**Palletizing robot arm with fork gripper for fish tubs**

**Who needs it**
- Fish plants move insulated tubs by forklift and tip them by hand-guided hoist. It is slow, wet and dangerous work.
- They want a six-axis arm that takes full tubs off a stack, tips them into a hopper and restacks them.

**What it must do**
- Carry 700 kg at the wrist, gripper included, with its centre 150 mm ahead of the tool face.
- Carry and tip a full tub of 5,000 N.
- Reach at least 2.5 m from the turning axis to the wrist centre, over at least 320°.
- Take tubs from floor-standing stacks of three.
- Handle 60 tubs an hour, two shifts a day. Empty, it turns at 70°/s or more.
- Never drop a tub when power or air fails.

**What it must fit**
- Tub: 725 wide, 660 deep, 355 high. Two fork openings in the wide side, 140 wide, from 14 to 62 above the feet, centred 205 either side of the middle. The rim is 42 thick.
- Tool face to ISO 9409-1, 200 mm circle, so that plants can fit their own tools.
- Separate control cabinet, 400 V; air at 6 bar.

**Limits**
- Floor area within 1.75 m square.
- At most 4,000 kg installed, with gripper and floor fixings.
- Daily wash-down with salt water: IP54, and IP67 at the forearm and wrist.

**Business**
- 400 a year.
- Factory cost at most €90,000 without the cabinet.
- We are a mid-sized machine builder with machining, gear cutting, sheet-metal, welding, moulding and paint shops. Foundries, forges, heat treaters and drive suppliers are within a day's drive.

---

**What the tub does to the wrist**

Two load cases rule the arm. The first is 700 kg close to the tool face. The second is a 5,000 N tub, whose centre lies further out. With the tool face 300 from the wrist centre, then the gripper, and half a tub's depth, that centre comes to 701 from the wrist centre. The tub asks 5,000 × 0.701 = 3,505 N m of J4 and J5, and about 3,950 with the gripper. I choose reducers of 4,200 N m for both. They hold 700 kg out to 495 from the wrist centre (6,867 N × 0.495 = 3,400 N m), which is 195 ahead of the tool face.

J6 has an easier life. The tub's mid-height lies 9 below its axis, and even a load that has slid 150 sideways asks only 750 N m of its 1,725.

**Keeping the elbow drive out of the elbow**

A plain serial arm carries its elbow motor on the elbow, and its shoulder drive holds the full moment of the load. At full stretch that is 6,867 N × 2.9 m = 20,000 N m before the arm's own weight. I put both drives at the shoulder instead. One swings the lower arm, 1,120 long. The other turns a crank of 560, and a link as long as the lower arm passes its angle to the forearm. The shoulder drive then feels the load only as a weight at the elbow: 6,867 × 1.12 = 7,700 N m. The arm's own parts bring this to about 17,300.

The crank drive holds the load's moment about the elbow. With the forearm level this is 6,867 × 1.78 = 12,200 N m. Two cast weights on the crank's tail balance the bare upper arm to within 350 N m, so J3 needs about 12,600, and one per cent more at the worst tilt. Both axes get the same cycloidal reducer, 292:1 and 13,600 N m. A motor of 75 N m gives 75 × 292 × 0.85 = 18,600, so the reducer sets the rating. One reducer, motor and motor plate for both sides also serves the cost aim.

J2 still lacks 3,700 N m. More weights would do it, but 3,700 N m at a lever of 0.95 m takes 400 kg, and the arm has little of its 4,000 kg to spare. A spring can behind the shoulder weighs about a third of that. With the arm level its spring pulls 36 kN at a lever of 205, which is 7,400 N m. J2 is left with 9,900 there, and with about 10,700 at the worst, near 67° forward. When the arm stands upright the spring is at dead centre and gives no moment.

The link's pull would load the crank's reducer sideways. A roller bearing in a cup on the lower arm carries the crank's other side and takes that pull.

**Reach, and the limits the link sets**

The wrist centre lies 1,285 along the forearm, whose axis runs 250 above the elbow. The link cannot pass through dead centre, so buffers hold J3 less J2 between -70° and +64°. At -70° the arm is 9° short of straight, and reach is 2,830. For the lowest tub of a stack, the wrist centre has to come down to 186 above the floor. With it 2 m out, J2 at 71° and J3 at 77° do that, both within range.

To turn a full circle, J1 cannot have a fixed stop. Its stop block slides on a rod in the base, so that each end lies 2° past 180°. Steel crush tubes take 9 kJ in a crash and are renewed. The loaded arm's energy must still be worked out, and the tubes sized for it.

**A wrist driven from behind**

Three motors in the wrist would put 49 kg at the end of the forearm and in the spray. I set them over the elbow, at the back of the gear case, where their weight has almost no lever. They drive three concentric shafts through 36 and 64 teeth. At the forearm's tip the outer shaft feeds the J4 reducer. The middle one turns J5 through a mitre pair. The inner one reaches J6 through two mitre pairs and three spur gears. J4 and J5 have 229:1 in all, so 24 N m at the motor gives 24 × 229 × 0.8 = 4,400 N m, just above the reducer's 4,200. The shafts plug into splines, and the wrist comes off whole for service.

**Iron for the arm, stainless for the fish**

At 400 a year the big shaped pieces are sand castings in ductile iron: base, turret, lower arm, crank, link, elbow housing, forearm and wrist. Welding such shapes from plate costs hours on every arm, and die-casting tools would never pay at this size. Each casting has its seats on few faces, to be milled in few set-ups. The forearm tube, 210 by 16, sees 6,867 × 1.31 = 9,000 N m where it becomes slender, or about 20 MPa, so stiffness and casting set its wall.

Flat pieces are cut from plate. Gears are hobbed from 16MnCr5 and case hardened. Motors, reducers, mitre gears, bearings and seals are bought.

The gripper's frame, forks, jaws and hooks are of 304. Its forks are flat bars, 70 by 40, and stand 5 from the inner walls of the tub's openings, which carry the tub when it is tipped. At the root each fork sees 2,500 N × 333 mm, or 45 MPa, and 52 if the tenon had to bear it alone. A tub on its side hangs on one fork: 5,000 N × 333 mm is 51 MPa across the 70, and in between both bendings add up. The welds' fatigue life is still to be worked out. Each fork passes through the frame on a milled tenon and is welded on both faces. Two spring-closed clamps press on the rim, and a hook on each reaches behind it. Air only opens them. With a brake on every motor, loss of air or power should leave the tub held.

**Cables and water**

The harness rises through the hollow J1 reducer, crosses the shoulder between the two hubs, climbs inside the lower arm and ends at the wrist motors. Only one air hose and one signal cable go further. They pass J4 and J6 through rotary feed-throughs and cross J5 in one short bend between two clips. O-rings and gaskets close the gear rooms' fixed joints. The seals of the greased pivots have their lips outward: old grease can leave, and spray presses them shut.

**Building it**

Base, J1 reducer and turret come first. Lower arm and crank hang between the cheeks while the shoulder reducers go in from outside, each closed by its motor plate, and they come out the same way. Then follow balancer, elbow, link and the larger weight, the wheels and the gear cover, forearm, wrist, gripper and harness. Jack screws in the balancer's lid unload its pins for fitting. Shims set the elbow bearings and each mitre pair.

**Check against the brief**

- 700 kg at 150 ahead of the tool face: met on drive torque, up to 195. Tub of 5,000 N: met on drive torque. A load test is still to come.
- Reach: met, 2,830. Turn: met, 360°.
- Floor-standing stacks of three: met in reach. But the forks enter with 5 to spare to either side and 4 above and below, and the model has nothing to find a stack; it needs a camera or floor guides.
- 60 tubs an hour: to be tested. A shoulder axis that travels 300° per tub averages 0.8 rpm, and its reducer holds 13,600 N m up to a mean of 3.7. At a mean of 15 rpm it would hold only 9,000.
- Turning speed empty: met, 80°/s. It is lower under load.
- Tub held on power or air failure: met by layout; brake holding to be tested. The parts list gives no brake torque yet; J3 asks 12,700 / 292 = 43 N m.
- Tub openings, 400 V and 6 bar: met. ISO 9409-1 face: met in holes, but the J6 feed-through hides the flange's pilot of 125. Its own front has only a bore of 80, and must repeat that pilot. Nor is the face met in its rim, which is 230 across. Does any plant have a tool that centres on the rim? If so, the tool flange must grow, and the J6 feed-through and its standoffs with it.
- Floor area: met, 1,480 by 1,580.
- Mass: in doubt, and to be tested on the scales. The budget is 3,600 kg, but the castings may bring the robot proper a seventh or more over its 2,800 (floor plate, riser and gripper make up the other 800), and that would use up the slack: 3,600 + 2,800 / 7 = 4,000. Before any pattern is made, the castings' weights must be added up from the drawings, and the walls of base and turret thinned until the total is safely below 4,000; that may cost stiffness.
- IP54 and IP67: to be tested. The feed-throughs' rating is missing from the parts list, and must be IP67.
- Salt water: in doubt. 304 pits and blackened screws rust. The gripper must be of 316L, the outer screws zinc-flaked.
- Cost: not costed, and to be added up from quotes before release. Sand castings, twin shoulder drives and three equal wrist motors serve it.

Some weak spots remain. J3 cannot use its whole range alone; the controller has to move J2 along. With J5 past about 105° a rolled gripper can meet the J4 ring, and the model lets J5 go to 122°. The controller must bar that corner. The balancer's spring works at 655 MPa and close to buckling, at 265 of 294 mm, inside a liner that guides it. With the arm upright it falls to 42 MPa, and its fatigue life under that swing must be worked out. If its rod parts, the piston strikes the lid, and that needs a test. This one can't stay as it is: a crush tube like those of J1 must go between piston and lid, sized for the spring's 36 kN × 0.265 m / 2 = 4.8 kJ, and the can and its jack screws must grow for it. The fits of the gear cover's spigot and the pinions' needle bearings need a trial build. Some short milled edges want deburring by hand.

The model below has no crush tube in the balancer, no pilot on the feed-through's front and no thinner walls yet. All three hold up its release, and so do the question about the rim and the other open points, until they are answered.

design.py (build123d, millimetres) builds the pieces and their assembly, and ends with product, the parts list, where each made piece names the folder of its shop programs. Its other words: bodies: what moves as one, the first standing still; joins: how the copies of a body hold; joints: a tree, each at 0 in the pose drawn; stops: copies that meet at the end of a range; loops: pins that close a linkage; couples: gears, screws, belts and cables; springs: their two ends; order: each copy with the way it comes from, and how far; show: about six seconds of the product at work; stands: false if it is held, hung or bolted down; mounted: what a wall, door or bench holds; carries: the load of its use; yearly: how many are made in a year; spec: the ratings, loads, sizes and flows of such a product; drives: what moves each axis; tools: tool points with their payload; harnesses: wires and cables with their ends, holds and runs, cut to length. Part 1 of 6:

FILE: design.py
"""Six-axis parallel-link robot of the 700 kg class, with a fork gripper for fish tubs."""

import math
from collections import namedtuple
from functools import cache

from build123d import *


# Machined features. side: the way the face looks; level: where it lies on that axis; points: the other two coordinates; lean: the place of a slanted pattern.
Holes = namedtuple("Holes", "side level points d depth thread pitch ream lean", defaults=(0, 0, False, Location()))
Seat = namedtuple("Seat", "side level d depth centre", defaults=((0, 0),))
Gear = namedtuple("Gear", "module teeth")
PITCH = {3: 0.5, 4: 0.7, 5: 0.8, 6: 1, 8: 1.25, 10: 1.5, 12: 1.75, 16: 2, 20: 2.5, 24: 3}
CLEAR = {3: 3.4, 4: 4.5, 5: 5.5, 6: 6.6, 8: 9, 10: 11, 12: 13.5, 16: 17.5, 20: 22, 24: 25}
LEAD_IN = 1
EDGE_BREAK, PAD_BREAK, SHEET_BREAK = 1, 0.5, 0.4  # on the open edges of plates and flanges, of the castings' faced pads, and of sheet
SLIP = 0.04  # comes off every spigot and sliding shaft
PILOT_PLAY = 0.12  # comes off the large pilots
TIGHT = 0.02  # goes onto every pressed shaft
K5 = 0.012  # the interference of small pressed inner rings
N6, P6 = 0.02, 0.045  # come off the small and the large seats of pressed outer rings
H7 = 0.015  # goes onto the seats of sliding outer rings
G6 = 0.02  # comes off the seats of sliding inner rings
OVERSIZE = 0.25  # of the rubber jacket of a seal
SQUEEZE = 0.2  # of O-rings and flat rubber
BACKLASH = 0.12
DRAFT = 1.5  # on the castings that are drawn from a pattern; the others are moulded in cores
CENTRE = [(0, 0)]


def polar(radius, angle, centre=(0, 0)):
    return centre[0] + radius * math.cos(math.radians(angle)), centre[1] + radius * math.sin(math.radians(angle))


def circle_of(count, diameter, first=0, centre=(0, 0), without=()):
    return [polar(diameter / 2, first + 360 * k / count, centre) for k in range(count) if k not in without]


def corners(u, v, centre=(0, 0)):
    return [(centre[0] + a * u, centre[1] + b * v) for a, b in ((1, 1), (-1, 1), (-1, -1), (1, -1))]


def clear(side, level, points, m, depth):
    return Holes(side, level, points, CLEAR[m], depth)


def tapped(side, level, points, m, thread, depth=0, pitch=0):
    return Holes(side, level, points, m, depth or thread + 3 * (pitch or PITCH[m]), thread, pitch or PITCH[m])


def reamed(side, level, points, d, depth):
    return Holes(side, level, points, d, depth, ream=True)


def mark(side, level, point):
    """A mastering hole. Each axis has two, one on either link; a two-pin gauge drops into them when it stands at zero."""
    return reamed(side, level, [point], 5, 6)


def both_sides(*features):
    return [*features, *(f._replace(side="-y", level=-f.level) for f in features)]


# ---- Axes. Every link has x forward, y to the robot's left and z up.
SHOULDER = (410, 940)
LOWER_ARM = 1120
FOREARM_RISE = 250
FOREARM = 1285
FLANGE = 300
CRANK = 560
POSE = {"J1": -109, "J2": -13, "J3": 19, "J4": 26, "J5": -28, "J6": -26}
LIMITS = {"J1": (-180, 180), "J2": (-64, 90), "J3": (-30, 130), "J4": (-360, 360), "J5": (-122, 122), "J6": (-360, 360)}  # J3: downward from level
ELBOW = (0, LOWER_ARM)
LINK_PIN = (-CRANK, 0)
ROLL = (0, FOREARM_RISE)

# ---- Floor plate and base
PLATE_T, PLATE_W, PLATE_L, PLATE_MIDDLE = 30, 1480, 1580, (0, 70)
GROUT_D, GROUT_HOLES = 130, corners(505, 590, PLATE_MIDDLE)
ANCHORS = clear("+z", PLATE_T, [(352 * i, PLATE_MIDDLE[1] + 377 * j) for i in range(-2, 3) for j in range(-2, 3) if 2 in (abs(i), abs(j))], 20, PLATE_T)
ANCHOR_LENGTH = 75  # above the floor; 200 more are bonded into it
ANCHOR_WASHER, BASE_WASHER, BUMPER_WASHER = (21, 37, 0, 3), (25, 44, 0, 4), (6.4, 12, 0, 1.6)  # ISO 7089
RISER_T, RISER_HOLE = 50, 500  # the thickest plate that the torch cuts; the base's plinth makes up the height
BASE_W, PLINTH_H, PLINTH_WALL, PLINTH_ROOM, BOLT_BOSS = 800, 120, 25, 85, 76
DRUM_R, DRUM_TOP_R, DRUM_H, LEDGE, LEDGE_T, LEDGE_D = 380, 368, 290, 190, 40, 608
BOX_X, BOX_W, BOX_H = -470, 580, 245
BASE_BOLTS = clear("+z", PLINTH_H - 3, corners(225, 360) + corners(295, 360), 24, PLINTH_H - 3)
RISER_TAPS = tapped("+z", RISER_T, BASE_BOLTS.points, 24, RISER_T, RISER_T)
RISER_GUTTER, RISER_DRAIN = (30, 382), tapped("+y", BASE_W / 2, [(0, 16)], 12, 18, 18, 1.5)  # lets condensate out of the connector room
BASE_PLUGS = tapped("+z", PLINTH_H, corners(355, 305), 10, 13, PLINTH_H - PLINTH_ROOM)  # hold it for milling, and are then plugged
SCUPPERS, SCUPPER_SIZE, SCUPPER_Z = (20, 75, 110), (50, 30), 199  # drain the well round the reducer, 96 below its seal
J1_CASE_D, GREASE_PIPE_L = 600, 100
J1_INLET = tapped("+x", J1_CASE_D / 2, [(0, SCUPPER_Z + 3)], 10, 12, 46, 1)._replace(lean=Rot(0, 0, SCUPPERS[1]))  # piped through a scupper; grease rises through the reducer to the gear room's roof
STOP_ROD_AT, STOP_ROD_D, STOP_LUG_Y, STOP_LUG_TOP = (-408, 238), 40, (232, 293), 274  # in a trough across the connector box
TROUGH_W, TROUGH_WALL = 76, 17  # with room for the buffers' folds
TROUGH_FLOOR = STOP_ROD_AT[1] - TROUGH_W / 2
STOP_BLOCK, STOP_NOSE = (60, 100, 292), (40, 268)  # the block's depth, length and top; its nose's width and foot
CRUSH_D, CRUSH_WALL, CRUSH_L = 48.3, 3.2, 110  # a buffer bears the drive's peak, 55 kN; in a crash it folds by 75 at 120 kN, takes 9 kJ, and is renewed
STOP_TRAVEL = STOP_LUG_Y[0] - CRUSH_L - STOP_BLOCK[1] / 2  # the turret's dog pushes the block this far, and stops 2 degrees past either end of J1
J1_SEAT, J1_CARRIER, J1_FACE = 520, 490, 300
J1_CASE_BOLTS = clear("+z", LEDGE + 40, circle_of(24, 564, 7.5), 16, 40)
FOAM_T, SPACER_D, SPACER_L, PANEL_T = 6, 10, 4, 5  # the spacers leave the foam squeezed by a third
PANEL_X = BOX_X - SPACER_L - PANEL_T
PANEL_SIZE, PANEL_MIDDLE, PANEL_WINDOW = (560, 230), (0, 122), (510, 186)
PANEL_SCREWS = clear("-x", PANEL_X, corners(267, 104, PANEL_MIDDLE) + corners(110, 104, PANEL_MIDDLE), 6, PANEL_T)
SOCKETS, SOCKET_CUTOUT = [(-50, 100), (50, 100)], (35, 112)  # Han 24B cut-out
SOCKET_SCREWS = clear("+z", 5, corners(16, 65), 4, 5)
AIR_INLET, EARTH_STUD, BATTERY_CASE, BOARD_AT = (-130, 70), (-190, 70), (175, 170), (175, 80)
BATTERY_SCREWS = clear("+z", 5, [(-78, 0), (78, 0)], 4, 5)
BOARD_SIZE, BOARD_T, BOARD_POSTS = (100, 70), 1.6, 8
BOARD_SCREWS = Holes("+z", BOARD_T, corners(45, 30), 3.2, BOARD_T)
SHEET_T, BEND_R = 2, 3
CANOPY_X, CANOPY_W, CANOPY_H, CANOPY_T = (-685, -450), 660, 138, 3
CANOPY_SCREWS = clear("+z", BOX_H + CANOPY_T, [(-460, y) for y in (-225, -75, 75, 225)], 6, CANOPY_T)
GUARD_W, GUARD_H, GUARD_FOOT, GUARD_EAR, GUARD_TOE = 290, 152, -38, (48, 30), 25
GUARD_SCREWS = clear("-y", -BASE_W / 2 - SHEET_T, [(-121, 100), (121, 100)], 8, SHEET_T)

# ---- Servo motors: square, flange, where stator, brake and cap end, pilot, bolt circle, bolt, shaft, its length, key, end screw
Motor = namedtuple("Motor", "square flange stator brake cap pilot circle bolt shaft reach key screw")
MAIN_MOTOR = Motor(180, 20, 195, 238, 273, 114.3, 200, 12, 35, 79, 10, 12)
SHOULDER_MOTOR = Motor(220, 20, 195, 238, 273, 200, 235, 12, 42, 79, 12, 12)
WRIST_MOTOR = Motor(130, 14, 140, 190, 232, 110, 145, 8, 24, 50, 8, 8)
MOTOR_COLLAR = 7
KEY_PROUD, KEYWAY_RISE = 3, 3.3  # DIN 6885, keys 8x7, 10x8 and 12x8


def motor_bolts(motor, centre=(0, 0), turn=0):
    return clear("+z", motor.flange, circle_of(4, motor.circle, 45 + turn, centre), motor.bolt, motor.flange)


# ---- Turret
RING_D, RING_Z, DECK, GEAR_ROOF, J1_MOTOR_Z = 770, (295, 326), 350, 385, 390
CHEEK_IN, CHEEK_OUT, CHEEK_FACE, CHEEK_R, CHEEK_BORE, CHEEK_SEAT = 305, 390, 393, 265, 428, 436
FRONT_WALL, TURRET_WALL, CHEEK_PAD = 612, 32, 506
J1_ROOM_D, J1_PAD, J1_PINION_WAY = 294, 186, 84
CHEEK_OUTLINE = [(-30, 342, 10), (355, 342, 10), (565, 612, 40), (*SHOULDER, CHEEK_R), (-120, 600, -210), (-25, 375, 15)]
TURRET_FACET = [(375, 130, 345), (120, CHEEK_OUT, 345), (590, CHEEK_OUT, 640)]
CHEEK_FOOT, CHEEK_RIB = [(-80, 346, 10), (70, 346, 10), (70, 392, 10), (-20, 430, 10), (-80, 430, 14)], [(170, 765, 22), (245, 485, 28)]
CHEEK_POCKET = [(25, 380, 14), (135, 380, 16), (556, 650, 16), (600, 765, 14), (*SHOULDER, -240), (168, 850, 14), (-120, 600, -235)]
J1_PINION, J1_WHEEL, J1_MOTOR_ANGLE = Gear(3, 24), Gear(3, 86), -25
J1_MOTOR = polar(J1_WHEEL.module * (J1_PINION.teeth + J1_WHEEL.teeth) / 2, J1_MOTOR_ANGLE)
SLEEVE_D, SLEEVE_BORE, SLEEVE_TOP, J1_TEETH = 150, 114, 305, (313, 343)
CENTRE_GEAR_SCREWS = clear("+z", 330, circle_of(6, 132), 8, 330 - SLEEVE_TOP)
CABLE_TUBE_D, CABLE_TUBE_BORE, CABLE_TUBE_L, UPSTAND = 110, 92.3, 240, 18
GAITER_NECK, GAITER_X, GAITER_H, GAITER_T = 58, -22, 78, 2.5  # closes the tube round the harness
CABLE_SEAL = (47, GAITER_NECK + 0.4, -20, 0)
TIE_PAD = (12, 16)  # between mast and harness
TURRET_BOLTS = clear("+z", DECK - 3, circle_of(24, 450, without=(0, 11, 12, 21, 22, 23)), 16, DECK - 3 - J1_FACE)
DECK_PLUGS = tapped("+z", DECK, [polar(280, a) for a in (53, 80, 107, 135, 157, 200, 216, 285)], 10, 13, DECK - RING_Z[0])  # hold it for milling, and are then plugged
CHEEK_EYES = tapped("+y", CHEEK_OUT, [(400, 660), (400, 618), (162, 640)], 12, 24, CHEEK_OUT - CHEEK_IN)
CHEEK_SCREWS = tapped("+y", CHEEK_OUT, [(119, 655 - 33 * k) for k in range(3)], 8, 14)
DOG_X, DOG_W, DOG_Z = (388, 430), (80, 70), 271  # its flanks lie square to the stop rod halfway through a crash
J2_STOP_AT, J2_STOP_SIZE, J2_STOP_SLOPE, J2_PAD_T = (546, (-30, 590)), (130, 32, 60), 22, 15  # its top lies square to the arm's front, half a degree past 90
J2_STOP_SCREWS = clear("+z", J2_STOP_SIZE[2], [(-42, 0), (0, 0), (42, 0)], 16, J2_STOP_SIZE[2])
BACK_STOPS, HEEL_Y, HEEL_R = [("-x", 442, (sign * 266, 645)) for sign in (-1, 1)], 298, 330  # one in each cheek, met by a heel on the hub beside it
ARM_HEEL, CRANK_HEEL = 205, 239.5  # the heels' angles: they stop J2 at 65 degrees back, and J3 at 30.5 up
MAST_W, MAST_T, MAST_FOOT, MAST_BEND = 40, 10, 84, 20
MAST_SCREWS = clear("+z", MAST_T, [(-48, 0), (-70, 0)], 8, MAST_T)
LOW_MAST, LOW_MAST_H = (-58, 0, GEAR_ROOF), 100
TALL_MAST, TALL_MAST_H = (318, 28, DECK), 400

# ---- Shoulder drives; z runs outward from the cheek's face
PLATE_D, MOTOR_PLATE_T, PLATE_SPIGOT, CARRIER_D, CARRIER_Z = 500, 22, 7.5, 320, -4
HUB_FACE, HUB_BACK, HUB_D, HUB_SEAT, CASE_D, CASE_T = 250, 215, 470, 355, 420, 60
PLATE_BOLTS = clear("+z", MOTOR_PLATE_T, circle_of(24, 468, 7.5), 16, MOTOR_PLATE_T)
CARRIER_BOLTS = clear("+z", MOTOR_PLATE_T, [polar(140, side + angle) for side in range(0, 360, 90) for angle in (-27, -9, 9, 27)], 16, MOTOR_PLATE_T - CARRIER_Z)  # four along each side of the motor
CASE_BOLTS = clear("+z", HUB_FACE - CHEEK_FACE + CASE_T, circle_of(24, 388, 7.5), 16, CASE_T)
PLATE_PORTS = tapped("+z", MOTOR_PLATE_T, [(0, -120)], 10, 10, 17, 1)  # grease inlet, under the hood's open side
PLATE_PORT_WAY = Holes("-z", CARRIER_Z, [(0, -113)], 12, 14)  # leads it inside the O-ring
CASE_OUTLET = tapped("+x", CASE_D / 2, [(0, -122)], 10, 13, 110)  # old grease leaves behind the cycloid discs
HOOD_R, HOOD_SKIRT, HOOD_L, HOOD_FLANGE_T = 205, 75, 273, 5
HOOD_SCREWS = clear("+z", HOOD_FLANGE_T, circle_of(4, 468, without=(3,)), 8, HOOD_FLANGE_T)

# ---- Balancer
BALANCER_Y, BALANCER_ANGLE, LUG_RADIUS, TRUNNION_RADIUS = -140, 195, 215, 680
LUG, TRUNNION = polar(LUG_RADIUS, BALANCER_ANGLE), polar(TRUNNION_RADIUS, BALANCER_ANGLE, SHOULDER)
CAN_D, CAN_WALL, CAN_NOSE, CAN_TAIL, CAN_CAP_T = 200, 8, 325, -751, 25
CAN_BORE = CAN_D - 2 * CAN_WALL
LID_SPIGOT, LINER_T, LINER_SLIT = 40, 2, 4  # the lid keeps the spring in if the rod parts; piston and coils slide on the liner
BOSS_D, BOSS_SUNK, BOSS_FACE, POST_GAP, POST_T = 56, 4, 128, 131.5, 40
PIN_D, PIN_L, PIN_HEAD, BUSH_D = 25, 66, (62, 6), 42
CLEVIS_GAP, PIN_SHIMS = 27, (25.1, 35, 0, 3.3)  # the shim packs take up the scatter of cast and welded faces
PIN_SCREWS = clear("+z", PIN_HEAD[1], circle_of(2, 46, 90), 6, PIN_HEAD[1])
ROD_D, ROD_BUSH_D, ROD_START, ROD_L, EYE_W, PISTON_T = 40, 48, 68, 1060, 20, 25
ROD_GROUND, BUSH_GRIP, WIPER, ROD_NUT_T = 39.93, 0.03, (40, 50, 7), 12  # chromed, the rod has 0.07 of play in the pressed bush
SPRING_D, SPRING_WIRE, SPRING_COILS, SPRING_FREE = 176, 30, 19.5, 990  # ends closed and ground, 136 N/mm; with the lower arm level: 36 kN, 655 MPa, 7.4 kN m, 80 clear of solid, and 265 of the 294 at which it would buckle
CAN_LID_SCREWS = CAN_TAIL + 24

# ---- Lower arm. Rows: height, back, front, right, left, and the front facets' depth and width
ARM_ROWS = [(10, -90, 240, -222, 150, 30, 30), (140, -70, 292, -222, 150, 30, 30), (290, -70, 352, -228, 150, 30, 30), (520, -160, 384, -300, 300, 84, 135), (630, -160, 384, -300, 300, 84, 135), (870, -45, 305, -300, 300, 72, 135)]
ARM_WALL, ARM_EDGE, ARM_BLEND = 17, 26, 35
STOP_WALL, STOP_WALL_Z, STOP_WALL_RUN = 32, 175, 170  # the front wall swells inward where it meets the J2 buffer, and runs out above and below
EAR_IN, EAR_OUT, EAR_FACE, EAR_R, EAR_PAD, HUB_OPENING = 205, 305, 308, 186, 340, 190
EAR_OUTLINE = [(-10, 850, 25), (205, 850, 25), (*ELBOW, EAR_R), (-140, 950, 20)]
EAR_POCKET, EAR_BOSS = [(10, 900, 20), (150, 900, 20), (*ELBOW, EAR_R - 30), (-115, 968, 16)], 186
SIDE_OUTLINE = [(-125, 585, 40), (270, 535, 25), (270, 620, 25), (*ELBOW, EAR_R - 4)]
ARM_PORT, ARM_PORT_D = (70, 705), 125
ARM_BARS, HARNESS_Y = [(-30, 235), (60, 790)], 20  # for the cable ties
CHANNEL_Y, CHANNEL_FLOOR = (80, 272), -84  # in the back, for the link and the elbow's tail
SLING_SLOT = (252, 880, 26, 95)
RECESS_Z, RECESS_W, SCOOP_D, SCOOP_AT, SCOOP_LEAN = 615, 260, 310, 478, 10
J3_BUFFER_T, J3_BUFFER_SCREWS = 32, clear("+z", 16, corners(19, 19), 12, 16)
FOLD_STOP, STRETCH_STOP = ("+x", 330, (0, 675)), ("-x", CHANNEL_FLOOR, (220, 590))  # met by the forearm and by the link's upper eye
STUB_D, STUB_FLANGE, STUB_SEAT, SHIM_T = 100, (180, 16), 276, 1  # the shims are picked to preload the elbow's bearings
STUB_BOLTS = clear("+z", STUB_FLANGE[1], circle_of(8, 145, 22.5), 12, STUB_FLANGE[1])
ELBOW_COVER_D, ELBOW_COVER_T = 364, 3
ELBOW_COVER_SCREWS = clear("+z", ELBOW_COVER_T, circle_of(4, 310, 45), 6, ELBOW_COVER_T)

# ---- Crank, weights and link
LINK_Y, EYE_HALF, EYE_D, EYE_BORE, PIN_BOSS_T, LINK_GAP = 215, 32, 140, 84, 68, 4
CRANK_IN, CRANK_OUT = LINK_Y + EYE_HALF + LINK_GAP, 300
CRANK_PIN_FACE, TAIL_PIN_FACE = CRANK_IN + PIN_BOSS_T, LINK_Y - EYE_HALF - LINK_GAP - PIN_BOSS_T
CRANK_OUTLINE = [(-280, -125, 20), (-280, 125, 20), (-440, 74, 200), (-680, 70, 120), (-945, 246, 30), (-1050, 246, 25), (-1050, -110, 25), (-560, -95, 300)]
WEIGHT_FACE, WEIGHT_Y, WEDGE_FACE, WEDGE_OUT = CRANK_IN - 3, (60, 175), CRANK_OUT + 3, 430
WEIGHT_OUTLINE = [(-780, -105, 20), (-780, 150, 40), (-930, 310, 30), (-1150, 310, 30), (-1150, 0, 40), (-1050, -105, 20)]
WEIGHT_BACK, WEIGHT_BULGE = 0, [(-935, -89, 25), (-796, 143, 40), (-937, 294, 25), (-1134, 294, 25), (-1134, 6, 30), (-1043, -89, 25)]  # on the inner side, clear of the balancer and its post
WEDGE_OUTLINE = [(-690, 20, 12), (-690, 62, 12), (-948, 236, 20), (-1040, 236, 15), (-1040, 20, 15)]
WEDGE_PAD = [(-800, 35, 15), (-800, 116, 15), (-955, 222, 15), (-1030, 222, 15), (-1030, 35, 15)]
CRANK_BACK, CRANK_OPENING, CRANK_BOSS, WEIGHT_PARTING = 165, 260, 150, 115
CRANK_PIN_SEAT, CUP_D, CUP_Y = 212, 180, (94, 158)  # the crank's pin runs in a cup on the lower arm, and so spares the reducers the link's pull
BRIDGE_SIZE, BRIDGE_AT = (224, 46), (-922, -77)
WEIGHT_BOLTS = clear("+y", CRANK_OUT - 2, [(BRIDGE_AT[0] + 54 * k, BRIDGE_AT[1]) for k in (-1.5, -0.5, 0.5, 1.5)], 20, CRANK_OUT - 2 - WEIGHT_FACE)
WEDGE_BOLTS = clear("-y", CRANK_IN + 22, [(-880, 80), (-990, 80), (-980, 185)], 20, WEDGE_FACE - CRANK_IN - 22)
CRANK_EYES = tapped("+y", CRANK_OUT, [(-360, 30), (-360, -60), (-740, -50)], 12, 24, CRANK_OUT - CRANK_IN)  # clear of the neck, which the link bends sideways
WEIGHT_EYES = tapped("-y", WEIGHT_BACK, [(-870, 100), (-1080, 230)], 12, 24, WEIGHT_PARTING - WEIGHT_BACK)
LINK_OUTLINE, LINK_HALF = [(50, 20, 0), (-178, 620, 550), (50, LOWER_ARM - 10, 0), (-58, LOWER_ARM + 10, 0), (-330, 625, 550), (-56, -20, 0)], 30  # 60 x 140 at the bow, under 79 kN
LINK_EYES = tapped("+y", LINK_HALF, [(-170, 440), (-190, 700)], 10, 2 * LINK_HALF, 2 * LINK_HALF)
LINK_PIN_D, LINK_PIN_FLANGE, NUT_THREAD, NUT_PITCH, SEAL_SIDE, CAP_SIDE = 70, (120, 12), 55, 2, 35, 23
LINK_PIN_SCREWS = clear("+z", LINK_PIN_FLANGE[1], circle_of(6, 100), 10, LINK_PIN_FLANGE[1])
CAP_D, CAP_T, CAP_H, CAP_ROOM = 132, 9, 22, 15
CAP_SCREWS = clear("+z", CAP_T, circle_of(8, 116, 22.5), 6, CAP_T)
CAP_GREASE = tapped("+z", CAP_H, CENTRE, 10, CAP_H - CAP_ROOM, CAP_H - CAP_ROOM, 1)

# ---- Bearings and seals: bore, outside, width
B6204, B6006, B6008, B6012, B6820, B6910 = (20, 47, 14), (30, 55, 13), (40, 68, 15), (60, 95, 18), (100, 125, 13), (50, 72, 12)
B3206, NK20, HK40, AXK20 = (30, 62, 23.8), (20, 28, 16), (40, 47, 12), (20, 35, 5.75)  # the thrust bearing's thick washer spans the quill's bore
B32012, B32016, NU2214 = (60, 95, 23, 17.5), (80, 125, 29, 22), (70, 125, 31)  # a fourth size is the width of the cup
ELBOW_SEAL, LINK_SEAL, WRIST_SEAL, END_CAP = (100, 125, 10), (70, 95, 10), (100, 125, 7), (110, 12)
SEAL_LEAD, STUB_LEAD_D, LINK_LEAD_D = 5, 94.5, 67  # the greased pivots' seals have their lips outward, to let old grease out; each pin enters its lip on a cone of this length and end

# ---- Elbow housing and forearm; x from the elbow axis
MOTOR_X, CASE_FLOOR, CASE_FRONT, FOREARM_START, FOREARM_END = 170, 197, 300, 330, 855
GEAR_CASE_R, GEAR_ROOM_D, GEAR_COVER_SEAT, FOREARM_SEAT, COVER_SPIGOT = 204, 320, 330, 190, 5
GEAR_CASE_OUTLINE = [(0, 0, GEAR_CASE_R), (58, 194, 22), (-58, 194, 22)]
JAW_IN, JAW_OUT, JAW_FACE, JAW_PAD, JAW_BORE, PIVOT_DEPTH = 120, 194, 198, 180, 104, 41
CASE_BOSS, WRIST_PINION_WAY = 76, 84
JAW_OUTLINE = [(0, 0, 105), (205, 10, 30), (272, 70, 25), (280, 155, 15), (187, 158, 12), (159, 141, -14)]
JAW_RIB, JAW_RIB_IN = [(0, 78, 20), (215, 110, 15), (215, 160, 14), (150, 160, 14)], 160  # carries the link's pull into the gear case
JAW_GUSSET, GUSSET_Y = [(-20, 60), (190, 60), (190, 280), (175, 280), (175, 225, 100), (40, 118, 200), (-20, 88)], (157, 180)  # blends the left rib into the gear case, between motor and hood
TAIL_OUTLINE, TAIL_RIB, TAIL_RIB_IN = [(0, 0, 102), (*LINK_PIN, 66)], [(-20, 84, 15), (-475, 56, 14)], 88  # two ribs make the tail a channel, as the link pulls beside it
JAW_POCKET = [(205, 56, 14), (252, 78, 12), (192, 76, 14)]
GEAR_COVER_BOLTS = clear("+x", FOREARM_START, circle_of(18, 372, 90, without=(0, 1, 17)) + [(y, 195) for y in (-55, 0, 55)], 12, FOREARM_START - CASE_FRONT)
GEAR_COVER_DOWEL = [(27.5, 195)]
DOWEL_SLOT, DOWEL_DEPTH = (14, 12 + H7), 13  # the slot in the cover points at the spigot, so that the dowel only clocks it
GEAR_CASE_PORTS = tapped("-x", MOTOR_X + 4, [(-120, FOREARM_RISE + 72), (120, FOREARM_RISE + 72)], 10, 12, 19, 1)
GEAR_CASE_DRAINS = tapped("-x", GEAR_CASE_PORTS.level, [(y, FOREARM_RISE - 132) for y in (-55, 55)], 10, 12, GEAR_CASE_PORTS.depth)
CASE_LUGS = [polar(GEAR_CASE_R + 2, a, ROLL) for a in (28, 50)]
TUBE_D, TUBE_WALL, FOREARM_FLANGE, BELL_D, BELL_BORE, J4_SEAT = 210, 16, (320, 28), 332, 236, 270
FOREARM_BOLTS = clear("+x", FOREARM_START + FOREARM_FLANGE[1], circle_of(20, 288, 9), 12, FOREARM_FLANGE[1])
FOREARM_LAND, WRIST_LAND, LAND_STEP, FLANGE_WASHER = 263, 177, 3, (13, 20, 0, 2)  # the backs of both flanges are faced outside these diameters, for hardened washers
RIB_BORE, RIB_VENTS = 120, Holes("+x", 600, circle_of(8, 146), 9, 14)  # a ring rib in the tube
FOREARM_CLIPS = tapped("-y", -TUBE_D / 2 - 8, [(480, 0), (660, 0)], 6, 12)
FOREARM_TAPS = tapped("+y", TUBE_D / 2, [(555, 18), (555, -18)], 6, 8)  # for the user's equipment
HOUSING_CLIP = tapped("-y", -GEAR_CASE_R - 4, [(250, FOREARM_RISE)], 6, 12)
ELBOW_HOOD_R, ELBOW_HOOD_SKIRT, ELBOW_HOOD_X = 185, 70, (-70, 203)
SKIRT_SCREWS, HOOD_LEAN = clear("+y", ELBOW_HOOD_R, [(189, FOREARM_RISE - 52)], 6, SHEET_T), 28
ELBOW_HOOD_SCREWS = [*both_sides(SKIRT_SCREWS), *(SKIRT_SCREWS._replace(points=[(189, 0)], lean=Pos(0, *ROLL) * Rot(angle, 0, 0)) for angle in (HOOD_LEAN, 180 - HOOD_LEAN))]
CLEAT_SIZE, CLEAT_AT, CLEAT_T = (90, 22), (26, 230), 3  # for the user's cables
CLEAT_SCREWS = clear("+y", ELBOW_HOOD_R + CLEAT_T, [(CLEAT_AT[0] + x, CLEAT_AT[1]) for x in (-32, 32)], 6, CLEAT_T + SHEET_T)
CABLE_BAR, BAR_D = (-190, 72), 24

# ---- Wrist drive train
# The three wheels run one in the other, between the gear case's floor and its cover. Their shafts plug into splines, so that the wrist comes off whole.
Spline = namedtuple("Spline", "size teeth")
W20, W35, W40, W48 = Spline(20, 38), Spline(35, 68), Spline(40, 78), Spline(48, 94)  # diameters of DIN 5480: 30 MPa at most on the flanks at peak torque
SPLINE_MODULE, SPLINE_FLANK, SPLINE_PLAY, RUN_OUT = 0.5, 25, 0.04, 8  # full-depth teeth with the hob's flank angle
Train = namedtuple("Train", "angle teeth")  # the motor's place round the forearm, and the teeth's start
TRAINS = {"J4": Train(90, 271), "J5": Train(210, 237), "J6": Train(330, 201)}
WRIST_PINION, WRIST_WHEEL, WHEEL_W = Gear(2, 36), Gear(2, 64), 20
WRIST_MOTORS = {axis: polar(WRIST_WHEEL.module * (WRIST_PINION.teeth + WRIST_WHEEL.teeth) / 2, t.angle, ROLL) for axis, t in TRAINS.items()}
FLOOR_BEARING_X, J6_BEARING_X, J5_BEARING_X, J4_BEARING_X = CASE_FLOOR - B6006[2], 224, TRAINS["J4"].teeth, 305
PINION_BEARING_X, PINION_WASHER_X = CASE_FRONT - COVER_SPIGOT, 281  # the two long pinions end in needle bearings in the cover
J4_SHAFT_X, J4_PILOT_X, J5_SHAFT_X, J6_SHAFT_X = (285, 840), (308, 335), (253, 939), 203
J6_SPLINE_END = 244  # the J6 shaft finds its teeth 12 before the quill meets its coupling
Mitre = namedtuple("Mitre", "module teeth face spline hub front back")
BIG_MITRE, SMALL_MITRE = Mitre(3, 30, 18, W40, 68, 35, 91), Mitre(3, 20, 12, W20, 38, 23, 46)
MESH_SHIM = 2  # a pack behind each mitre gear sets its mounting distance
BIG_SEAT, SMALL_SEAT, SMALL_NOSE = BIG_MITRE.back + MESH_SHIM, SMALL_MITRE.back + MESH_SHIM, SMALL_MITRE.front + 2  # from the cones' apex
MITRE_RECESS, MITRE_PILOT = (53, 60), 84  # of the large gear: room for its circlip, and where its plain seat starts
QUILL_X, QUILL_BEARING_X, COUPLING_X = (-336, -SMALL_SEAT - AXK20[2]), (-300, -BIG_SEAT - B6008[2]), (-376, -306)  # from the wrist centre
COUPLING_FLOAT = 1.5  # between the shoulders of J5 shaft and quill, for the forearm's tolerances and for heat
NEEDLE_X = (QUILL_X[0] + 1, QUILL_X[1] - 1 - NK20[2])
Circlip = namedtuple("Circlip", "groove width thick outside")
CLIP_20, CLIP_40 = Circlip(19, 1.3, 1.2, 24), Circlip(37.5, 2, 1.75, 46)  # DIN 471
THRUST_WASHER, END_WASHER = (20.2, 32, 0, 1.5), (6.6, 26, 0, 2)
SIDE_GEAR, SIDE_GEAR_Y = Gear(2, 40), (103, 121)
SIDE_STEP, SIDE_WASHER_Y = SIDE_GEAR.module * SIDE_GEAR.teeth, SIDE_GEAR_Y[1] - END_WASHER[3]
CROSS_COLLAR, COLLAR_D, LAND_D = (SMALL_SEAT + B6204[2], 86), 28, 41
IDLER_SEAT, IDLER_BEARING_Y, IDLER_SHANK = 98, SIDE_WASHER_Y - B6204[2], (20, 22)  # 55 MPa at peak torque

# ---- Wrist; x from the wrist centre
J4_CASE_D, J4_CASE_BACK, J4_CASE_X, J4_FACE, WRIST_BACK = 320, -492, (FOREARM_END - FOREARM, -375), -376, -344
J4_GREASE = [tapped(side, sign * J4_CASE_D / 2, [(-402, 0)], 10, 12, 42, 1) for side, sign in (("+z", 1), ("-z", -1))]
J4_CASE_BOLTS = clear("+x", J4_CASE_X[1], circle_of(16, 296, 11.25), 12, J4_CASE_X[1] - J4_CASE_X[0])
FLANGE_D, FLANGE_PILOT, FLANGE_CIRCLE = 230, 125, 200
FLANGE_BOLTS, FLANGE_DOWEL = circle_of(12, FLANGE_CIRCLE, 90, without=(0,)), [polar(FLANGE_CIRCLE / 2, 90)]  # ISO 9409-1-200-11-M12: the dowel takes the twelfth place
UNION_D, UNION_PORTS = 272, [polar(100, 165), polar(100, 195)]
STALK_D, STALK_END = 15, WRIST_BACK + 40  # the J4 feed-through's outlets stand on stalks, clear of the wrist's flange and its screws
UNION_SCREWS = clear("+x", WRIST_BACK - 1, circle_of(4, 252, 45), 6, WRIST_BACK - 1 - J4_CASE_X[1])
WRIST_BOLTS = clear("+x", WRIST_BACK + 24, circle_of(12, FLANGE_CIRCLE), 12, 24)
NECK_D, NECK_BORE, HEAD_D, HEAD_Y, HEAD_ROOM, HEAD_PILOT, HEAD_PAD = 126, 102, 190, (-65, 72), (106, 52), 110, 108
CARTRIDGE_SEAT = -350  # in the feed-through; shims on it are picked so that the cartridge's flange is just nipped as the wrist's flange closes
CARTRIDGE_D, CARTRIDGE_X, CARTRIDGE_FIT = 100, (CARTRIDGE_SEAT + SHIM_T, -BIG_SEAT), 64
J5_CARRIER_D, J5_CARRIER_BACK = 226, -164
J5_CARRIER_BOLTS = clear("-y", -151, circle_of(18, 156, 10, without=(7, 8, 9, 10)), 12, 86)
SPIGOT_NOSE, SPIGOT_Y, SUPPORT_Y = 66, (SMALL_SEAT, 100), 84
SPIGOT_SCREWS = clear("+y", 92, circle_of(8, 83, 22.5), 6, 20)
HOLDER_D, HOLDER_Y = 88, (88, 94)  # flange of the last shaft's bearing holder
HOLDER_SCREWS = clear("+y", HOLDER_Y[1], circle_of(4, 77, 45), 5, HOLDER_Y[1] - HOLDER_Y[0])
TILT_Y, TILT_GAP, TILT_FRONT, TILT_R, J5_CASE_D, J5_SEAT, J6_SEAT = (-110, 125), (-70, 75), 230, 121, 300, 256, 196
TILT_FLAT = 4 - TILT_R
SIDE_FLOOR, SIDE_COVER_T, SCALLOP, GASKET_T, TILT_ROOM = 100, 12, (24, 6), 1, 104
SIDE_COVER_Y = TILT_Y[1] + (1 - SQUEEZE) * GASKET_T
SIDE_RIM, SIDE_ROOM = [(-12, 0, 108), (156, 0, 72)], [(0, 0, 68), (2 * SIDE_STEP, 0, 50)]
SIDE_SCREWS = clear("+y", SIDE_COVER_Y + SIDE_COVER_T - SCALLOP[1], [polar(99, a, (-12, 0)) for a in range(80, 281, 25)] + [polar(63, a, (156, 0)) for a in range(-76, 77, 38)] + [(x, s * z) for x, z in ((60, 85), (116, 73)) for s in (1, -1)], 6, SIDE_COVER_T - SCALLOP[1])
J5_COVER_Y, J5_COVER_T = -172, 8
J5_COVER_SCREWS = clear("-y", J5_COVER_Y - J5_COVER_T, circle_of(8, 240, 22.5), 6, J5_COVER_T)
J5_CASE_BOLTS = clear("-y", TILT_Y[0] - 40, circle_of(16, 278, 11.25), 10, 40)
J6_CASE_D, J6_FACE = 238, 280
J6_CASE_BOLTS = clear("+x", TILT_FRONT + 25, circle_of(16, 218, 11.25), 8, 25)
TOOL_FLANGE_BOLTS = clear("+x", FLANGE - 11, circle_of(12, 150, 15), 10, FLANGE - 11 - J6_FACE)
J6_UNION_FACE = FLANGE + 20
STAYS = clear("+x", J6_UNION_FACE - 7, circle_of(2, 256, 90), 6, J6_UNION_FACE - 7 - FLANGE)  # sunk, so that the gripper's plugs and hoses pass over their heads
WRIST_POST, TILT_POST = (tapped("-y", TILT_FLAT, [(x, 0)], 10, 18) for x in (-208, 176))
CLIP_POST_AF, CLIP_POST_L, STUD_L = 16, 80, 30
POST_Y = WRIST_POST.level - CLIP_POST_L
WRIST_GREASE = both_sides(tapped("+y", 68, [(-165, 0)], 10, 12, 18, 1))

# ---- Grooves for O-rings: the face, and the ring's bore and cord
Groove = namedtuple("Groove", "side level bore cord", defaults=(4,))
J1_GROOVE, J1_CASE_GROOVE, SHOULDER_GROOVE = Groove("+z", J1_FACE, 420), Groove("-z", LEDGE, 586, 3), Groove("+z", CARRIER_Z, 240)
MOTOR_GROOVES = {MAIN_MOTOR: Groove("-z", 0, 122), SHOULDER_MOTOR: Groove("-z", 0, 204, 3), WRIST_MOTOR: Groove("-z", 0, 116)}
GEAR_CASE_GROOVE, FOREARM_GROOVE = Groove("-x", CASE_FRONT, 338), Groove("+x", FOREARM_START, 200)
J4_CASE_GROOVE, J4_CARRIER_GROOVE, UNION_GROOVE = Groove("-x", J4_CASE_X[0], 273, 3), Groove("+x", J4_FACE, 140), Groove("+x", WRIST_BACK, 140)
J5_CARRIER_GROOVE, J5_COVER_GROOVE = Groove("+y", HEAD_Y[0], 116), Groove("-y", J5_COVER_Y, 200)
SPIGOT_GROOVE, J6_GROOVE = Groove("+y", HEAD_Y[1], 91, 2), Groove("-x", TILT_FRONT, 199, 3)
GROOVE_W = {2: 2.5, 3: 4, 4: 5}

# ---- Gripper but for the forks; and the tub
FRAME_X, FRAME_T, FRAME_W, BUMPER_T = 338, 30, 530, 15
TUB_W, TUB_L, TUB_H, TUB_FOOT, TUB_RUNNER, TUB_CORNER, TUB_WALL, TUB_Z, TUB_OPENING_Y = 725, 660, 355, 62, 80, 50, 30, -186, 205
TUB_X, TUB_RIM, FORK_TOP = FRAME_X + FRAME_T + 3, TUB_Z + TUB_H, TUB_Z + TUB_FOOT
FORK_Y, FORK_W, FORK_T, FORK_L = 175, 70, 40, 640  # 5 from the inner walls of the openings, which carry a tipped tub
FORK_EDGE, FORK_TAIL, FORK_PLAY = 2, FRAME_T + 12, 0.1  # each fork passes through the frame, and is welded on both faces: 45 MPa at its root under 5,000 N
TENON = (FORK_W - 4, FORK_T - 2)  # milled, as its window is; the shoulder squares the fork
FRAME_LOW = TUB_Z + 10  # the tub lands first, and the forks come free 4 lower
GRIPPER_BOLTS = clear("+x", FRAME_X + FRAME_T, FLANGE_BOLTS, 12, FRAME_T)
PAD_T, CLAMP_Y, CLAMP_STROKE, CYLINDER = 15, 205, 40, (54, 120, 100)
CLAMP_T, CLAMP_REACH, CLAMP_W, SLIDE_T = 12, 126, 110, 14
HOOK_X, HOOK_W, HOOK_L = 113, 80, PAD_T + 20  # reaches behind the rim, so that a swung tub stays on the forks
CYLINDER_TOP = -SLIDE_T - 10  # the pad meets the rim 10 before the end of the stroke
CYLINDER_SCREWS = clear("-x", -CYLINDER[0] / 2, corners(22, 25, (0, CYLINDER_TOP - 55)), 8, CYLINDER[0])
CLAMP_SCREWS = clear("+z", CLAMP_T, corners(12, 42), 8, CLAMP_T)
PAD_SCREWS = clear("+z", CLAMP_T, [(72, -35), (72, 35)], 6, CLAMP_T)
BUMPER_AT, BUMPER_SIZE = [(-165, -10), (165, -10)], (40, 180)
BUMPER_SCREWS = clear("+z", 6, [(0, -65), (0, 65)], 6, 6)
SENSOR = tapped("-x", FRAME_X, [(-230, -50)], 18, FRAME_T, FRAME_T, 1)
SWITCH, SWITCH_X = (6, 6, 30), 18  # in a slot of each cylinder; on only within 3 of the pad lying on the rim, so not with a hook on top of it (20 higher) or without a tub (10 lower)
CLIP_TAB, CLIP_REACH = 2, 11


# ---- Places
def spot(side, level, point=(0, 0)):
    u, v = point
    return Vector({"x": (level, u, v), "y": (u, level, v), "z": (u, v, level)}[side[-1]])


def way(side):
    return spot(side, -1 if side[0] == "-" else 1)


def facing(side, level, centre=(0, 0), turn=0):
    """A place on a face, with z out of it."""
    return Plane(spot(side, level, centre), x_dir=spot(side, 0, (1, 0)), z_dir=way(side)).location * Rot(0, 0, turn)


def moved(points, centre):
    return [(p[0] + centre[0], p[1] + centre[1], *p[2:]) for p in points]


def point(frame, *local):
    return (frame * Pos(*local)).position


def heading(frame, *local):
    return (point(frame, *local) - frame.position).normalized()


ON_FLOOR = Location()
ON_BASE = Pos(0, 0, PLATE_T + RISER_T)
ON_TURRET = ON_BASE * Rot(0, 0, POSE["J1"])
AT_SHOULDER = ON_TURRET * Pos(spot("y", 0, SHOULDER))
ON_ARM = AT_SHOULDER * Rot(0, POSE["J2"], 0)
ON_CRANK = AT_SHOULDER * Rot(0, POSE["J3"], 0)
ON_LINK = ON_CRANK * Pos(spot("y", LINK_Y, LINK_PIN)) * Rot(0, POSE["J2"] - POSE["J3"], 0)
ON_ELBOW = ON_ARM * Pos(spot("y", 0, ELBOW)) * Rot(0, POSE["J3"] - POSE["J2"], 0)
ON_FOREARM = ON_ELBOW * Pos(spot("x", 0, ROLL))
AT_WRIST = ON_FOREARM * Pos(FOREARM, 0, 0)
ON_WRIST = AT_WRIST * Rot(POSE["J4"], 0, 0)
ON_TILT = ON_WRIST * Rot(0, POSE["J5"], 0)
ON_TOOL = ON_TILT * Rot(POSE["J6"], 0, 0)
TRUNNION_AT, LUG_AT = point(ON_TURRET, spot("y", BALANCER_Y, TRUNNION)), point(ON_ARM, spot("y", BALANCER_Y, LUG))
BALANCER_SPAN = (LUG_AT - TRUNNION_AT).length
ON_CAN = Plane(TRUNNION_AT, x_dir=heading(ON_TURRET, 0, 1, 0), z_dir=LUG_AT - TRUNNION_AT).location
ON_ROD = ON_CAN * Pos(0, 0, BALANCER_SPAN)
PISTON_Z = -ROD_START - ROD_L
SPRING_FITTED = CAN_NOSE - CAN_CAP_T + 10 - (BALANCER_SPAN + PISTON_Z)


# ---- Sketches
def outline_of(bends):
    """Joins arcs (start, middle, end) and plain corners by straight lines."""
    edges = []
    for bend, following in zip(bends, bends[1:] + bends[:1]):
        if len(bend) == 3:
            edges.append(Edge.make_three_point_arc(*bend))
        if (bend[-1] - following[0]).length > 1e-6:
            edges.append(Edge.make_line(bend[-1], following[0]))
    return Face(Wire(edges))


def rounded(points):
    """A polygon of (u, v) or (u, v, corner radius)."""
    bends = []
    for before, here, after in zip(points[-1:] + points[:-1], points, points[1:] + points[:1]):
        corner, radius = Vector(*here[:2]), here[2] if len(here) > 2 else 0
        if not radius:
            bends.append((corner,))
            continue
        a, b = ((Vector(*p[:2]) - corner).normalized() for p in (before, after))
        half = math.acos(a.dot(b)) / 2
        bends.append((corner + a * (radius / math.tan(half)), corner + (a + b).normalized() * (radius / math.sin(half) - radius), corner + b * (radius / math.tan(half))))
    return outline_of(bends)


def belt_normal(a, b):
    """The way that a belt faces between two circles (u, v, radius), in degrees."""
    return math.degrees(math.atan2(b[1] - a[1], b[0] - a[0]) - math.acos((a[2] - b[2]) / math.dist(a[:2], b[:2])))


def wrapped(circles):
    """The outline of a belt led anticlockwise round circles (u, v, radius); a negative radius is a hollow."""
    normals = [belt_normal(a, b) for a, b in zip(circles, circles[1:] + circles[:1])]
    bends = []
    for (u, v, radius), arrive, leave in zip(circles, normals[-1:] + normals[:-1], normals):
        sweep = (leave - arrive) % 360 - (360 if radius < 0 else 0)
        bends.append(tuple(Vector(*polar(radius, arrive + sweep * share, (u, v))) for share in (0, 0.5, 1)))
    return outline_of(bends)


def oblong(width, height, radius=0, centre=(0, 0)):
    return rounded([(*p, radius) for p in corners(width / 2, height / 2, centre)])


def disc(diameter, centre=(0, 0)):
    return Face(Wire.make_circle(diameter / 2, Plane((*centre, 0))))


def polygon(sides, across_flats):
    return rounded(circle_of(sides, across_flats / math.cos(math.pi / sides), 180 / sides if sides == 8 else 0))


def arch(radius, skirt):
    return outline_of([(Vector(radius, -skirt),), (Vector(radius, 0), Vector(0, radius), Vector(-radius, 0)), (Vector(-radius, -skirt),)])


def flank(module, teeth, steps):
    """Radius and half angle of a 20 degree involute tooth, from root to tip."""
    pitch, pressure = module * teeth / 2, math.radians(20)
    base, root = pitch * math.cos(pressure), pitch - 1.25 * module
    half = (math.pi * module / 2 - BACKLASH) / (2 * pitch) + math.tan(pressure) - pressure
    radii = [root + 2.25 * module * k / steps for k in range(steps + 1)]
    return [(r, math.degrees(half - math.tan(roll := math.acos(min(base / r, 1))) + roll)) for r in radii]


def toothed(gear):
    """A spur gear's outline, with a tooth on +x."""
    side, bends = flank(*gear, 4), []
    for k in range(gear.teeth):
        up, down = ([Vector(*polar(r, 360 * k / gear.teeth + sign * half)) for r, half in side] for sign in (-1, 1))
        bends += [tuple(up[:3]), tuple(up[2:]), tuple(down[:1:-1]), tuple(down[2::-1])]
    return outline_of(bends)


def crest(spline):
    return spline.size - 0.2


def minor(spline):
    return spline.size - 2


def shift(spline):
    return round((crest(spline) / SPLINE_MODULE - spline.teeth) / 2 - 1, 2)


def splined(spline, hub=False):
    """The outline of an involute spline, or of the hole that takes it, with a tooth on +x."""
    pitch, pressure = SPLINE_MODULE * spline.teeth / 2, math.radians(SPLINE_FLANK)
    half = (math.pi / 2 + 2 * shift(spline) * math.tan(pressure) - (0 if hub else SPLINE_PLAY / SPLINE_MODULE)) / spline.teeth + math.tan(pressure) - pressure
    low, high = crest(spline) / 2 - 2.25 * SPLINE_MODULE, spline.size / 2
    side = [(r, math.degrees(half - math.tan(roll := math.acos(pitch * math.cos(pressure) / r)) + roll)) for r in (low, (low + high) / 2, high)]
    return outline_of([tuple(Vector(*polar(r, 360 * k / spline.teeth + sign * angle)) for r, angle in side[::-sign]) for k in range(spline.teeth) for sign in (-1, 1)])


def around(outline, diameter):
    """A disc with the outline as its hole."""
    return Face(disc(diameter).outer_wire(), [outline.outer_wire()])


# ---- Features; each works on the part that is being built
CUT = Mode.SUBTRACT


def section(axis, level):
    return {"x": Plane.YZ.offset(level), "y": Plane.XZ.offset(-level), "z": Plane.XY.offset(level)}[axis]


def pad(axis, sketch, start, end, edge=0, mode=Mode.ADD):
    """Extrudes a sketch along an axis, with its rims rounded by edge."""
    with BuildPart() as feature:
        extrude(section(axis, min(start, end)) * sketch, amount=abs(end - start), dir=way("+" + axis))
        if edge:
            ends = feature.faces().filter_by(section(axis, 0))
            fillet(ends.edges(), edge)
    add(feature.part, mode=mode)

def drafted(axis, sketch, parting, *ends, edge=0):
    """Extrudes a sketch with draft from the parting to each end, whose rim is rounded by edge."""
    for end in ends:
        with BuildPart() as feature:
            face = section(axis, parting) * sketch
            outward = way("+" + axis) * (end - parting)
            extrude(face if face.normal_at().dot(outward) > 0 else -face, amount=outward.length, taper=DRAFT)
            if edge:
                fillet(feature.faces().sort_by(Axis((0, 0, 0), outward))[-1].edges(), edge)
        add(feature.part)


def spin(axis, profile, centre=(0, 0), mode=Mode.ADD):
    """Revolves a profile of (radius, place along the axis) or (radius, place, corner radius)."""
    with BuildPart() as feature:
        revolve(Plane.XZ * rounded(profile), Axis.Z)
    add(facing("+" + axis, 0, centre) * feature.part, mode=mode)


def stepped(outside, inside=None, edge=0.5, lead=None):
    """The profile of a turned piece. Each side is: start, then diameter and end of each step. Outer corners are chamfered; lead is the diameter and place at which a seal's lead-in ends."""
    def stairs(steps):
        return [(d / 2, z) for d, a, b in zip(steps[1::2], steps[::2], steps[2::2]) for z in (a, b)]

    loop, profile = stairs(outside) + stairs(inside or (outside[0], 0, outside[-1]))[::-1], []
    for before, here, after in zip(loop[-1:] + loop[:-1], loop, loop[1:] + loop[:1]):
        a, b = Vector(*here) - Vector(*before), Vector(*after) - Vector(*here)
        if lead and here[1] == lead[1] and here[0] > lead[0] / 2:
            profile += [(here[0], here[1] - SEAL_LEAD), (lead[0] / 2, here[1])]
        elif edge and here[0] and a.cross(b).Z > 0 and min(a.length, b.length) > 2 * edge:
            profile += [tuple(Vector(*here) - a.normalized() * edge)[:2], tuple(Vector(*here) + b.normalized() * edge)[:2]]
        else:
            profile.append(here)
    return profile


def tap_drill(holes):
    return round(holes.d - holes.pitch, 1)


def places(holes, lift=0):
    return [holes.lean * facing(holes.side, holes.level, p) * Pos(0, 0, lift) for p in holes.points]


def drill(*patterns):
    """Drilled, tapped and reamed holes, each with the drill's point."""
    tools = []
    for holes in patterns:
        r = tap_drill(holes) / 2 if holes.depth > holes.thread else holes.d / 2
        thread = [(holes.d / 2, -holes.thread), (r, -holes.thread)] if 0 < holes.thread < holes.depth else []
        with BuildPart() as tool:
            spin("z", [(0, 0), (holes.d / 2, 0), *thread, (r, -holes.depth), (0, -holes.depth - 0.6 * r)])
        tools += [place * tool.part for place in places(holes)]
    add(tools, mode=CUT)


def bore(*seats):
    """Bored seats and spot faces; a seat has its lead-in."""
    tools = []
    for seat in seats:
        r = seat.d / 2
        mouth = [(r + LEAD_IN, 0), (r, -LEAD_IN)] if seat.depth > 3 else [(r, 0)]
        with BuildPart() as tool:
            spin("z", [(0, 0), *mouth, (r, -seat.depth), (0, -seat.depth)])
        tools.append(facing(seat.side, seat.level, seat.centre) * tool.part)
    add(tools, mode=CUT)


def groove(*grooves):
    for g in grooves:
        with Locations(facing(g.side, g.level)):
            pad("z", disc(g.bore + 2 * GROOVE_W[g.cord]) - disc(g.bore), 0, (SQUEEZE - 1) * g.cord, mode=CUT)


def keyway(shaft, width, start, end):
    pad("z", oblong(shaft / 2 + KEYWAY_RISE, width, centre=((shaft / 2 + KEYWAY_RISE) / 2, 0)), start, end, mode=CUT)


def hob(outline, start, end):
    gaps = around(outline, outline.bounding_box().size.X + 6)
    extrude(section("z", start) * gaps, amount=end - start, dir=(0, 0, 1), mode=CUT)


def plate(axis, sketch, start, thickness, holes=()):
    with BuildPart() as piece:
        pad(axis, sketch, start, start + thickness)
        if holes:
            drill(*holes)
    return piece.part


def deburred(blank, size, sides, holes=()):
    """A blank with a chamfer round its outermost faces on the sides named."""
    with BuildPart() as piece:
        add(blank)
        ends = ShapeList(face for side in sides for face in piece.faces().group_by(Axis((0, 0, 0), way(side)))[-1])
        chamfer(ends.edges(), size)
        if holes:
            drill(*holes)
    return piece.part


def turned(profile, holes=(), axis="z", grooves=()):
    with BuildPart() as piece:
        spin(axis, profile)
        groove(*grooves)
        for pattern in holes:
            drill(pattern)
    return piece.part


def pierced(sketch, *patterns):
    return sketch - [disc(holes.d, p) for holes in patterns for p in holes.points]


# ---- Base
BASE_SEATS = [Seat("+z", LEDGE, J1_SEAT, LEDGE_T), *(Seat("+z", PLINTH_H, 50, 3, p) for p in BASE_BOLTS.points)]
STOP_ROD_HOLES = both_sides(Holes("+y", STOP_LUG_Y[1], [STOP_ROD_AT], STOP_ROD_D + 0.5, STOP_LUG_Y[1] - STOP_LUG_Y[0] + 1))
TROUGH_DRAINS = both_sides(STOP_ROD_HOLES[0]._replace(points=[(STOP_ROD_AT[0] - 22, TROUGH_FLOOR + 7)], d=13))
BASE_MARK = mark("-y", -RING_D / 2, (0, 275))
BASE_HOLES = [BASE_PLUGS, BASE_BOLTS, tapped("+z", LEDGE, J1_CASE_BOLTS.points, 16, LEDGE_T, LEDGE_T), tapped("-x", BOX_X, PANEL_SCREWS.points, 6, 15),
              tapped("+z", BOX_H, CANOPY_SCREWS.points, 6, 13), tapped("-y", -BASE_W / 2, GUARD_SCREWS.points, 8, 17), *STOP_ROD_HOLES, *TROUGH_DRAINS, BASE_MARK]


def trough(top, wall=0):
    return oblong(TROUGH_W + 2 * wall, top - TROUGH_FLOOR + wall, 6 + wall, (STOP_ROD_AT[0], (top + TROUGH_FLOOR - wall) / 2))


@cache
def base_casting():
    with BuildPart() as base:
        pad("z", oblong(BASE_W, BASE_W, 30), 0, PLINTH_H)
        fillet(base.faces().sort_by(Axis.Z)[-1].edges(), 8)
        pad("x", oblong(BOX_W, BOX_H - 4, 14, (0, BOX_H / 2 + 2)), BOX_X, -200)  # connector box
        room = oblong(BASE_W - 2 * PLINTH_WALL, BASE_W - 2 * PLINTH_WALL, 20) - [disc(BOLT_BOSS, p) for p in BASE_BOLTS.points]
        pad("z", room, 0, PLINTH_ROOM, mode=CUT)
        pad("x", oblong(*PANEL_WINDOW, 20, PANEL_MIDDLE), BOX_X, -250, mode=CUT)
        pad("y", trough(BOX_H - 5, TROUGH_WALL), 5 - BOX_W / 2, BOX_W / 2 - 5)  # trough of the J1 stop, with a lug at each end
        for sign in (1, -1):
            pad("y", trough(STOP_LUG_TOP, 2), *(sign * y for y in STOP_LUG_Y))
        pad("y", trough(STOP_LUG_TOP), -STOP_LUG_Y[0], STOP_LUG_Y[0], mode=CUT)
        spin("z", [(0, PLINTH_ROOM), (DRUM_R + 12, PLINTH_ROOM), (DRUM_R + 12, PLINTH_H - 2), (DRUM_R, PLINTH_H + 6, 12), (DRUM_TOP_R, DRUM_H, 5), (0, DRUM_H)])
        with PolarLocations(0, 4, 45):  # ribs
            pad("y", rounded([(350, 100), (505, 100), (505, 122, 10), (372, 268, 10), (350, 268)]), -13, 13, edge=5)
        pad("y", oblong(176, 110, 12, (0, 155)), -398, -350, edge=5)  # pad for the type plate
        pad("y", oblong(40, 22, 5, *BASE_MARK.points), BASE_MARK.level, -350)
        under = LEDGE - LEDGE_T
        spin("z", [(0, 80), (346, 80), (344, under, 15), (0, under)], mode=CUT)
        spin("z", [(0, LEDGE), (LEDGE_D / 2, LEDGE), (LEDGE_D / 2 + 4, LEDGE - 4), (338, LEDGE - 4, 12), (341, DRUM_H), (0, DRUM_H)], mode=CUT)
        for angle in SCUPPERS:
            with Locations(Rot(0, 0, angle)):
                pad("x", oblong(*SCUPPER_SIZE, 6, (0, SCUPPER_Z)), LEDGE_D / 2 + 10, DRUM_R + 10, mode=CUT)
        pad("x", oblong(420, 105, 48, (0, 87)), -400, -240, mode=CUT)  # cable way
        pad("y", oblong(170, 18, 6, (-305, 17)), -15, 15, edge=4)  # tongue for the cable tie
    return base.part


def rims_broken(casting, size, *faces):
    """A casting with a chamfer round the outside of its faces at these sides and levels."""
    with BuildPart() as piece:
        add(casting)
        flats = [face for side, level in faces for face in piece.faces().filter_by(GeomType.PLANE) if face.is_coplanar(Plane(facing(side, level)))]
        chamfer([edge for face in flats for edge in face.outer_wire().edges()], size)
    return piece.part


def machined(casting, seats, holes, grooves=()):
    with BuildPart() as piece:
        add(casting)
        bore(*seats)
        groove(*grooves)
        drill(*holes)
    return piece.part


def make_base():
    return machined(base_casting(), BASE_SEATS, BASE_HOLES)


# ---- Turret
POST_FACES = [("+y", BALANCER_Y + POST_GAP + POST_T), ("-y", BALANCER_Y - POST_GAP - POST_T)]
J1_GREASE = tapped("+z", GEAR_ROOF, [(-40, 115)], 10, 12, 34, 1)
CHEEK_ROUND, CHEEK_HOLLOW = CHEEK_OUTLINE[3:5]
CHEEK_REAR = Pos(spot("y", 0, CHEEK_HOLLOW[:2])) * Rot(0, 90 - belt_normal(CHEEK_ROUND, CHEEK_HOLLOW), 0)
CHEEK_CLIPS = tapped("+z", CHEEK_HOLLOW[2], [(18, 330), (18, -330)], 6, 12)._replace(lean=CHEEK_REAR)  # keep the cables under the crank's sweep
TURRET_SEATS = [Seat("-z", RING_Z[0], J1_CARRIER, J1_FACE - RING_Z[0]), Seat("+z", J1_MOTOR_Z, MAIN_MOTOR.pilot, 8, J1_MOTOR), Seat("+z", GEAR_ROOF, CABLE_TUBE_D, 33),
                *(Seat("+z", DECK, 28, 3, p) for p in TURRET_BOLTS.points), *both_sides(Seat("+y", CHEEK_FACE, CHEEK_SEAT, PLATE_SPIGOT + 1.5, SHOULDER))]
TURRET_HOLES = [DECK_PLUGS, *both_sides(CHEEK_EYES), TURRET_BOLTS, J1_GREASE, tapped("+z", J1_MOTOR_Z, motor_bolts(MAIN_MOTOR, J1_MOTOR, J1_MOTOR_ANGLE).points, 12, 20),
                *both_sides(tapped("+y", CHEEK_FACE, moved(PLATE_BOLTS.points, SHOULDER), 16, 32)), CHEEK_CLIPS,
                tapped("+x", J2_STOP_AT[0], moved(J2_STOP_SCREWS.points, J2_STOP_AT[1]), 16, 34), *(tapped(side, level, moved(J3_BUFFER_SCREWS.points, centre), 12, 22) for side, level, centre in BACK_STOPS),
                CHEEK_SCREWS, mark("-y", -RING_D / 2, (0, 310)), *(mark("+x", SHOULDER[0] + CHEEK_R, (y, SHOULDER[1])) for y in (-325, 325)),
                *(tapped("+z", mast[2], moved(MAST_SCREWS.points, mast), 8, 17) for mast in (LOW_MAST, TALL_MAST)),
                *(reamed(*face, [TRUNNION], PIN_D, POST_T) for face in POST_FACES), *(tapped(*face, moved(PIN_SCREWS.points, TRUNNION), 6, 13) for face in POST_FACES)]


def trim_facets(inset=0):
    """Takes the two lower front corners off the turret's bowl."""
    for sign in (1, -1):
        a, b, c = (Vector(x, sign * y, z) for x, y, z in TURRET_FACET)
        split(bisect_by=Plane(a, z_dir=(b - a).cross(c - a) * sign).offset(-inset), keep=Keep.BOTTOM)
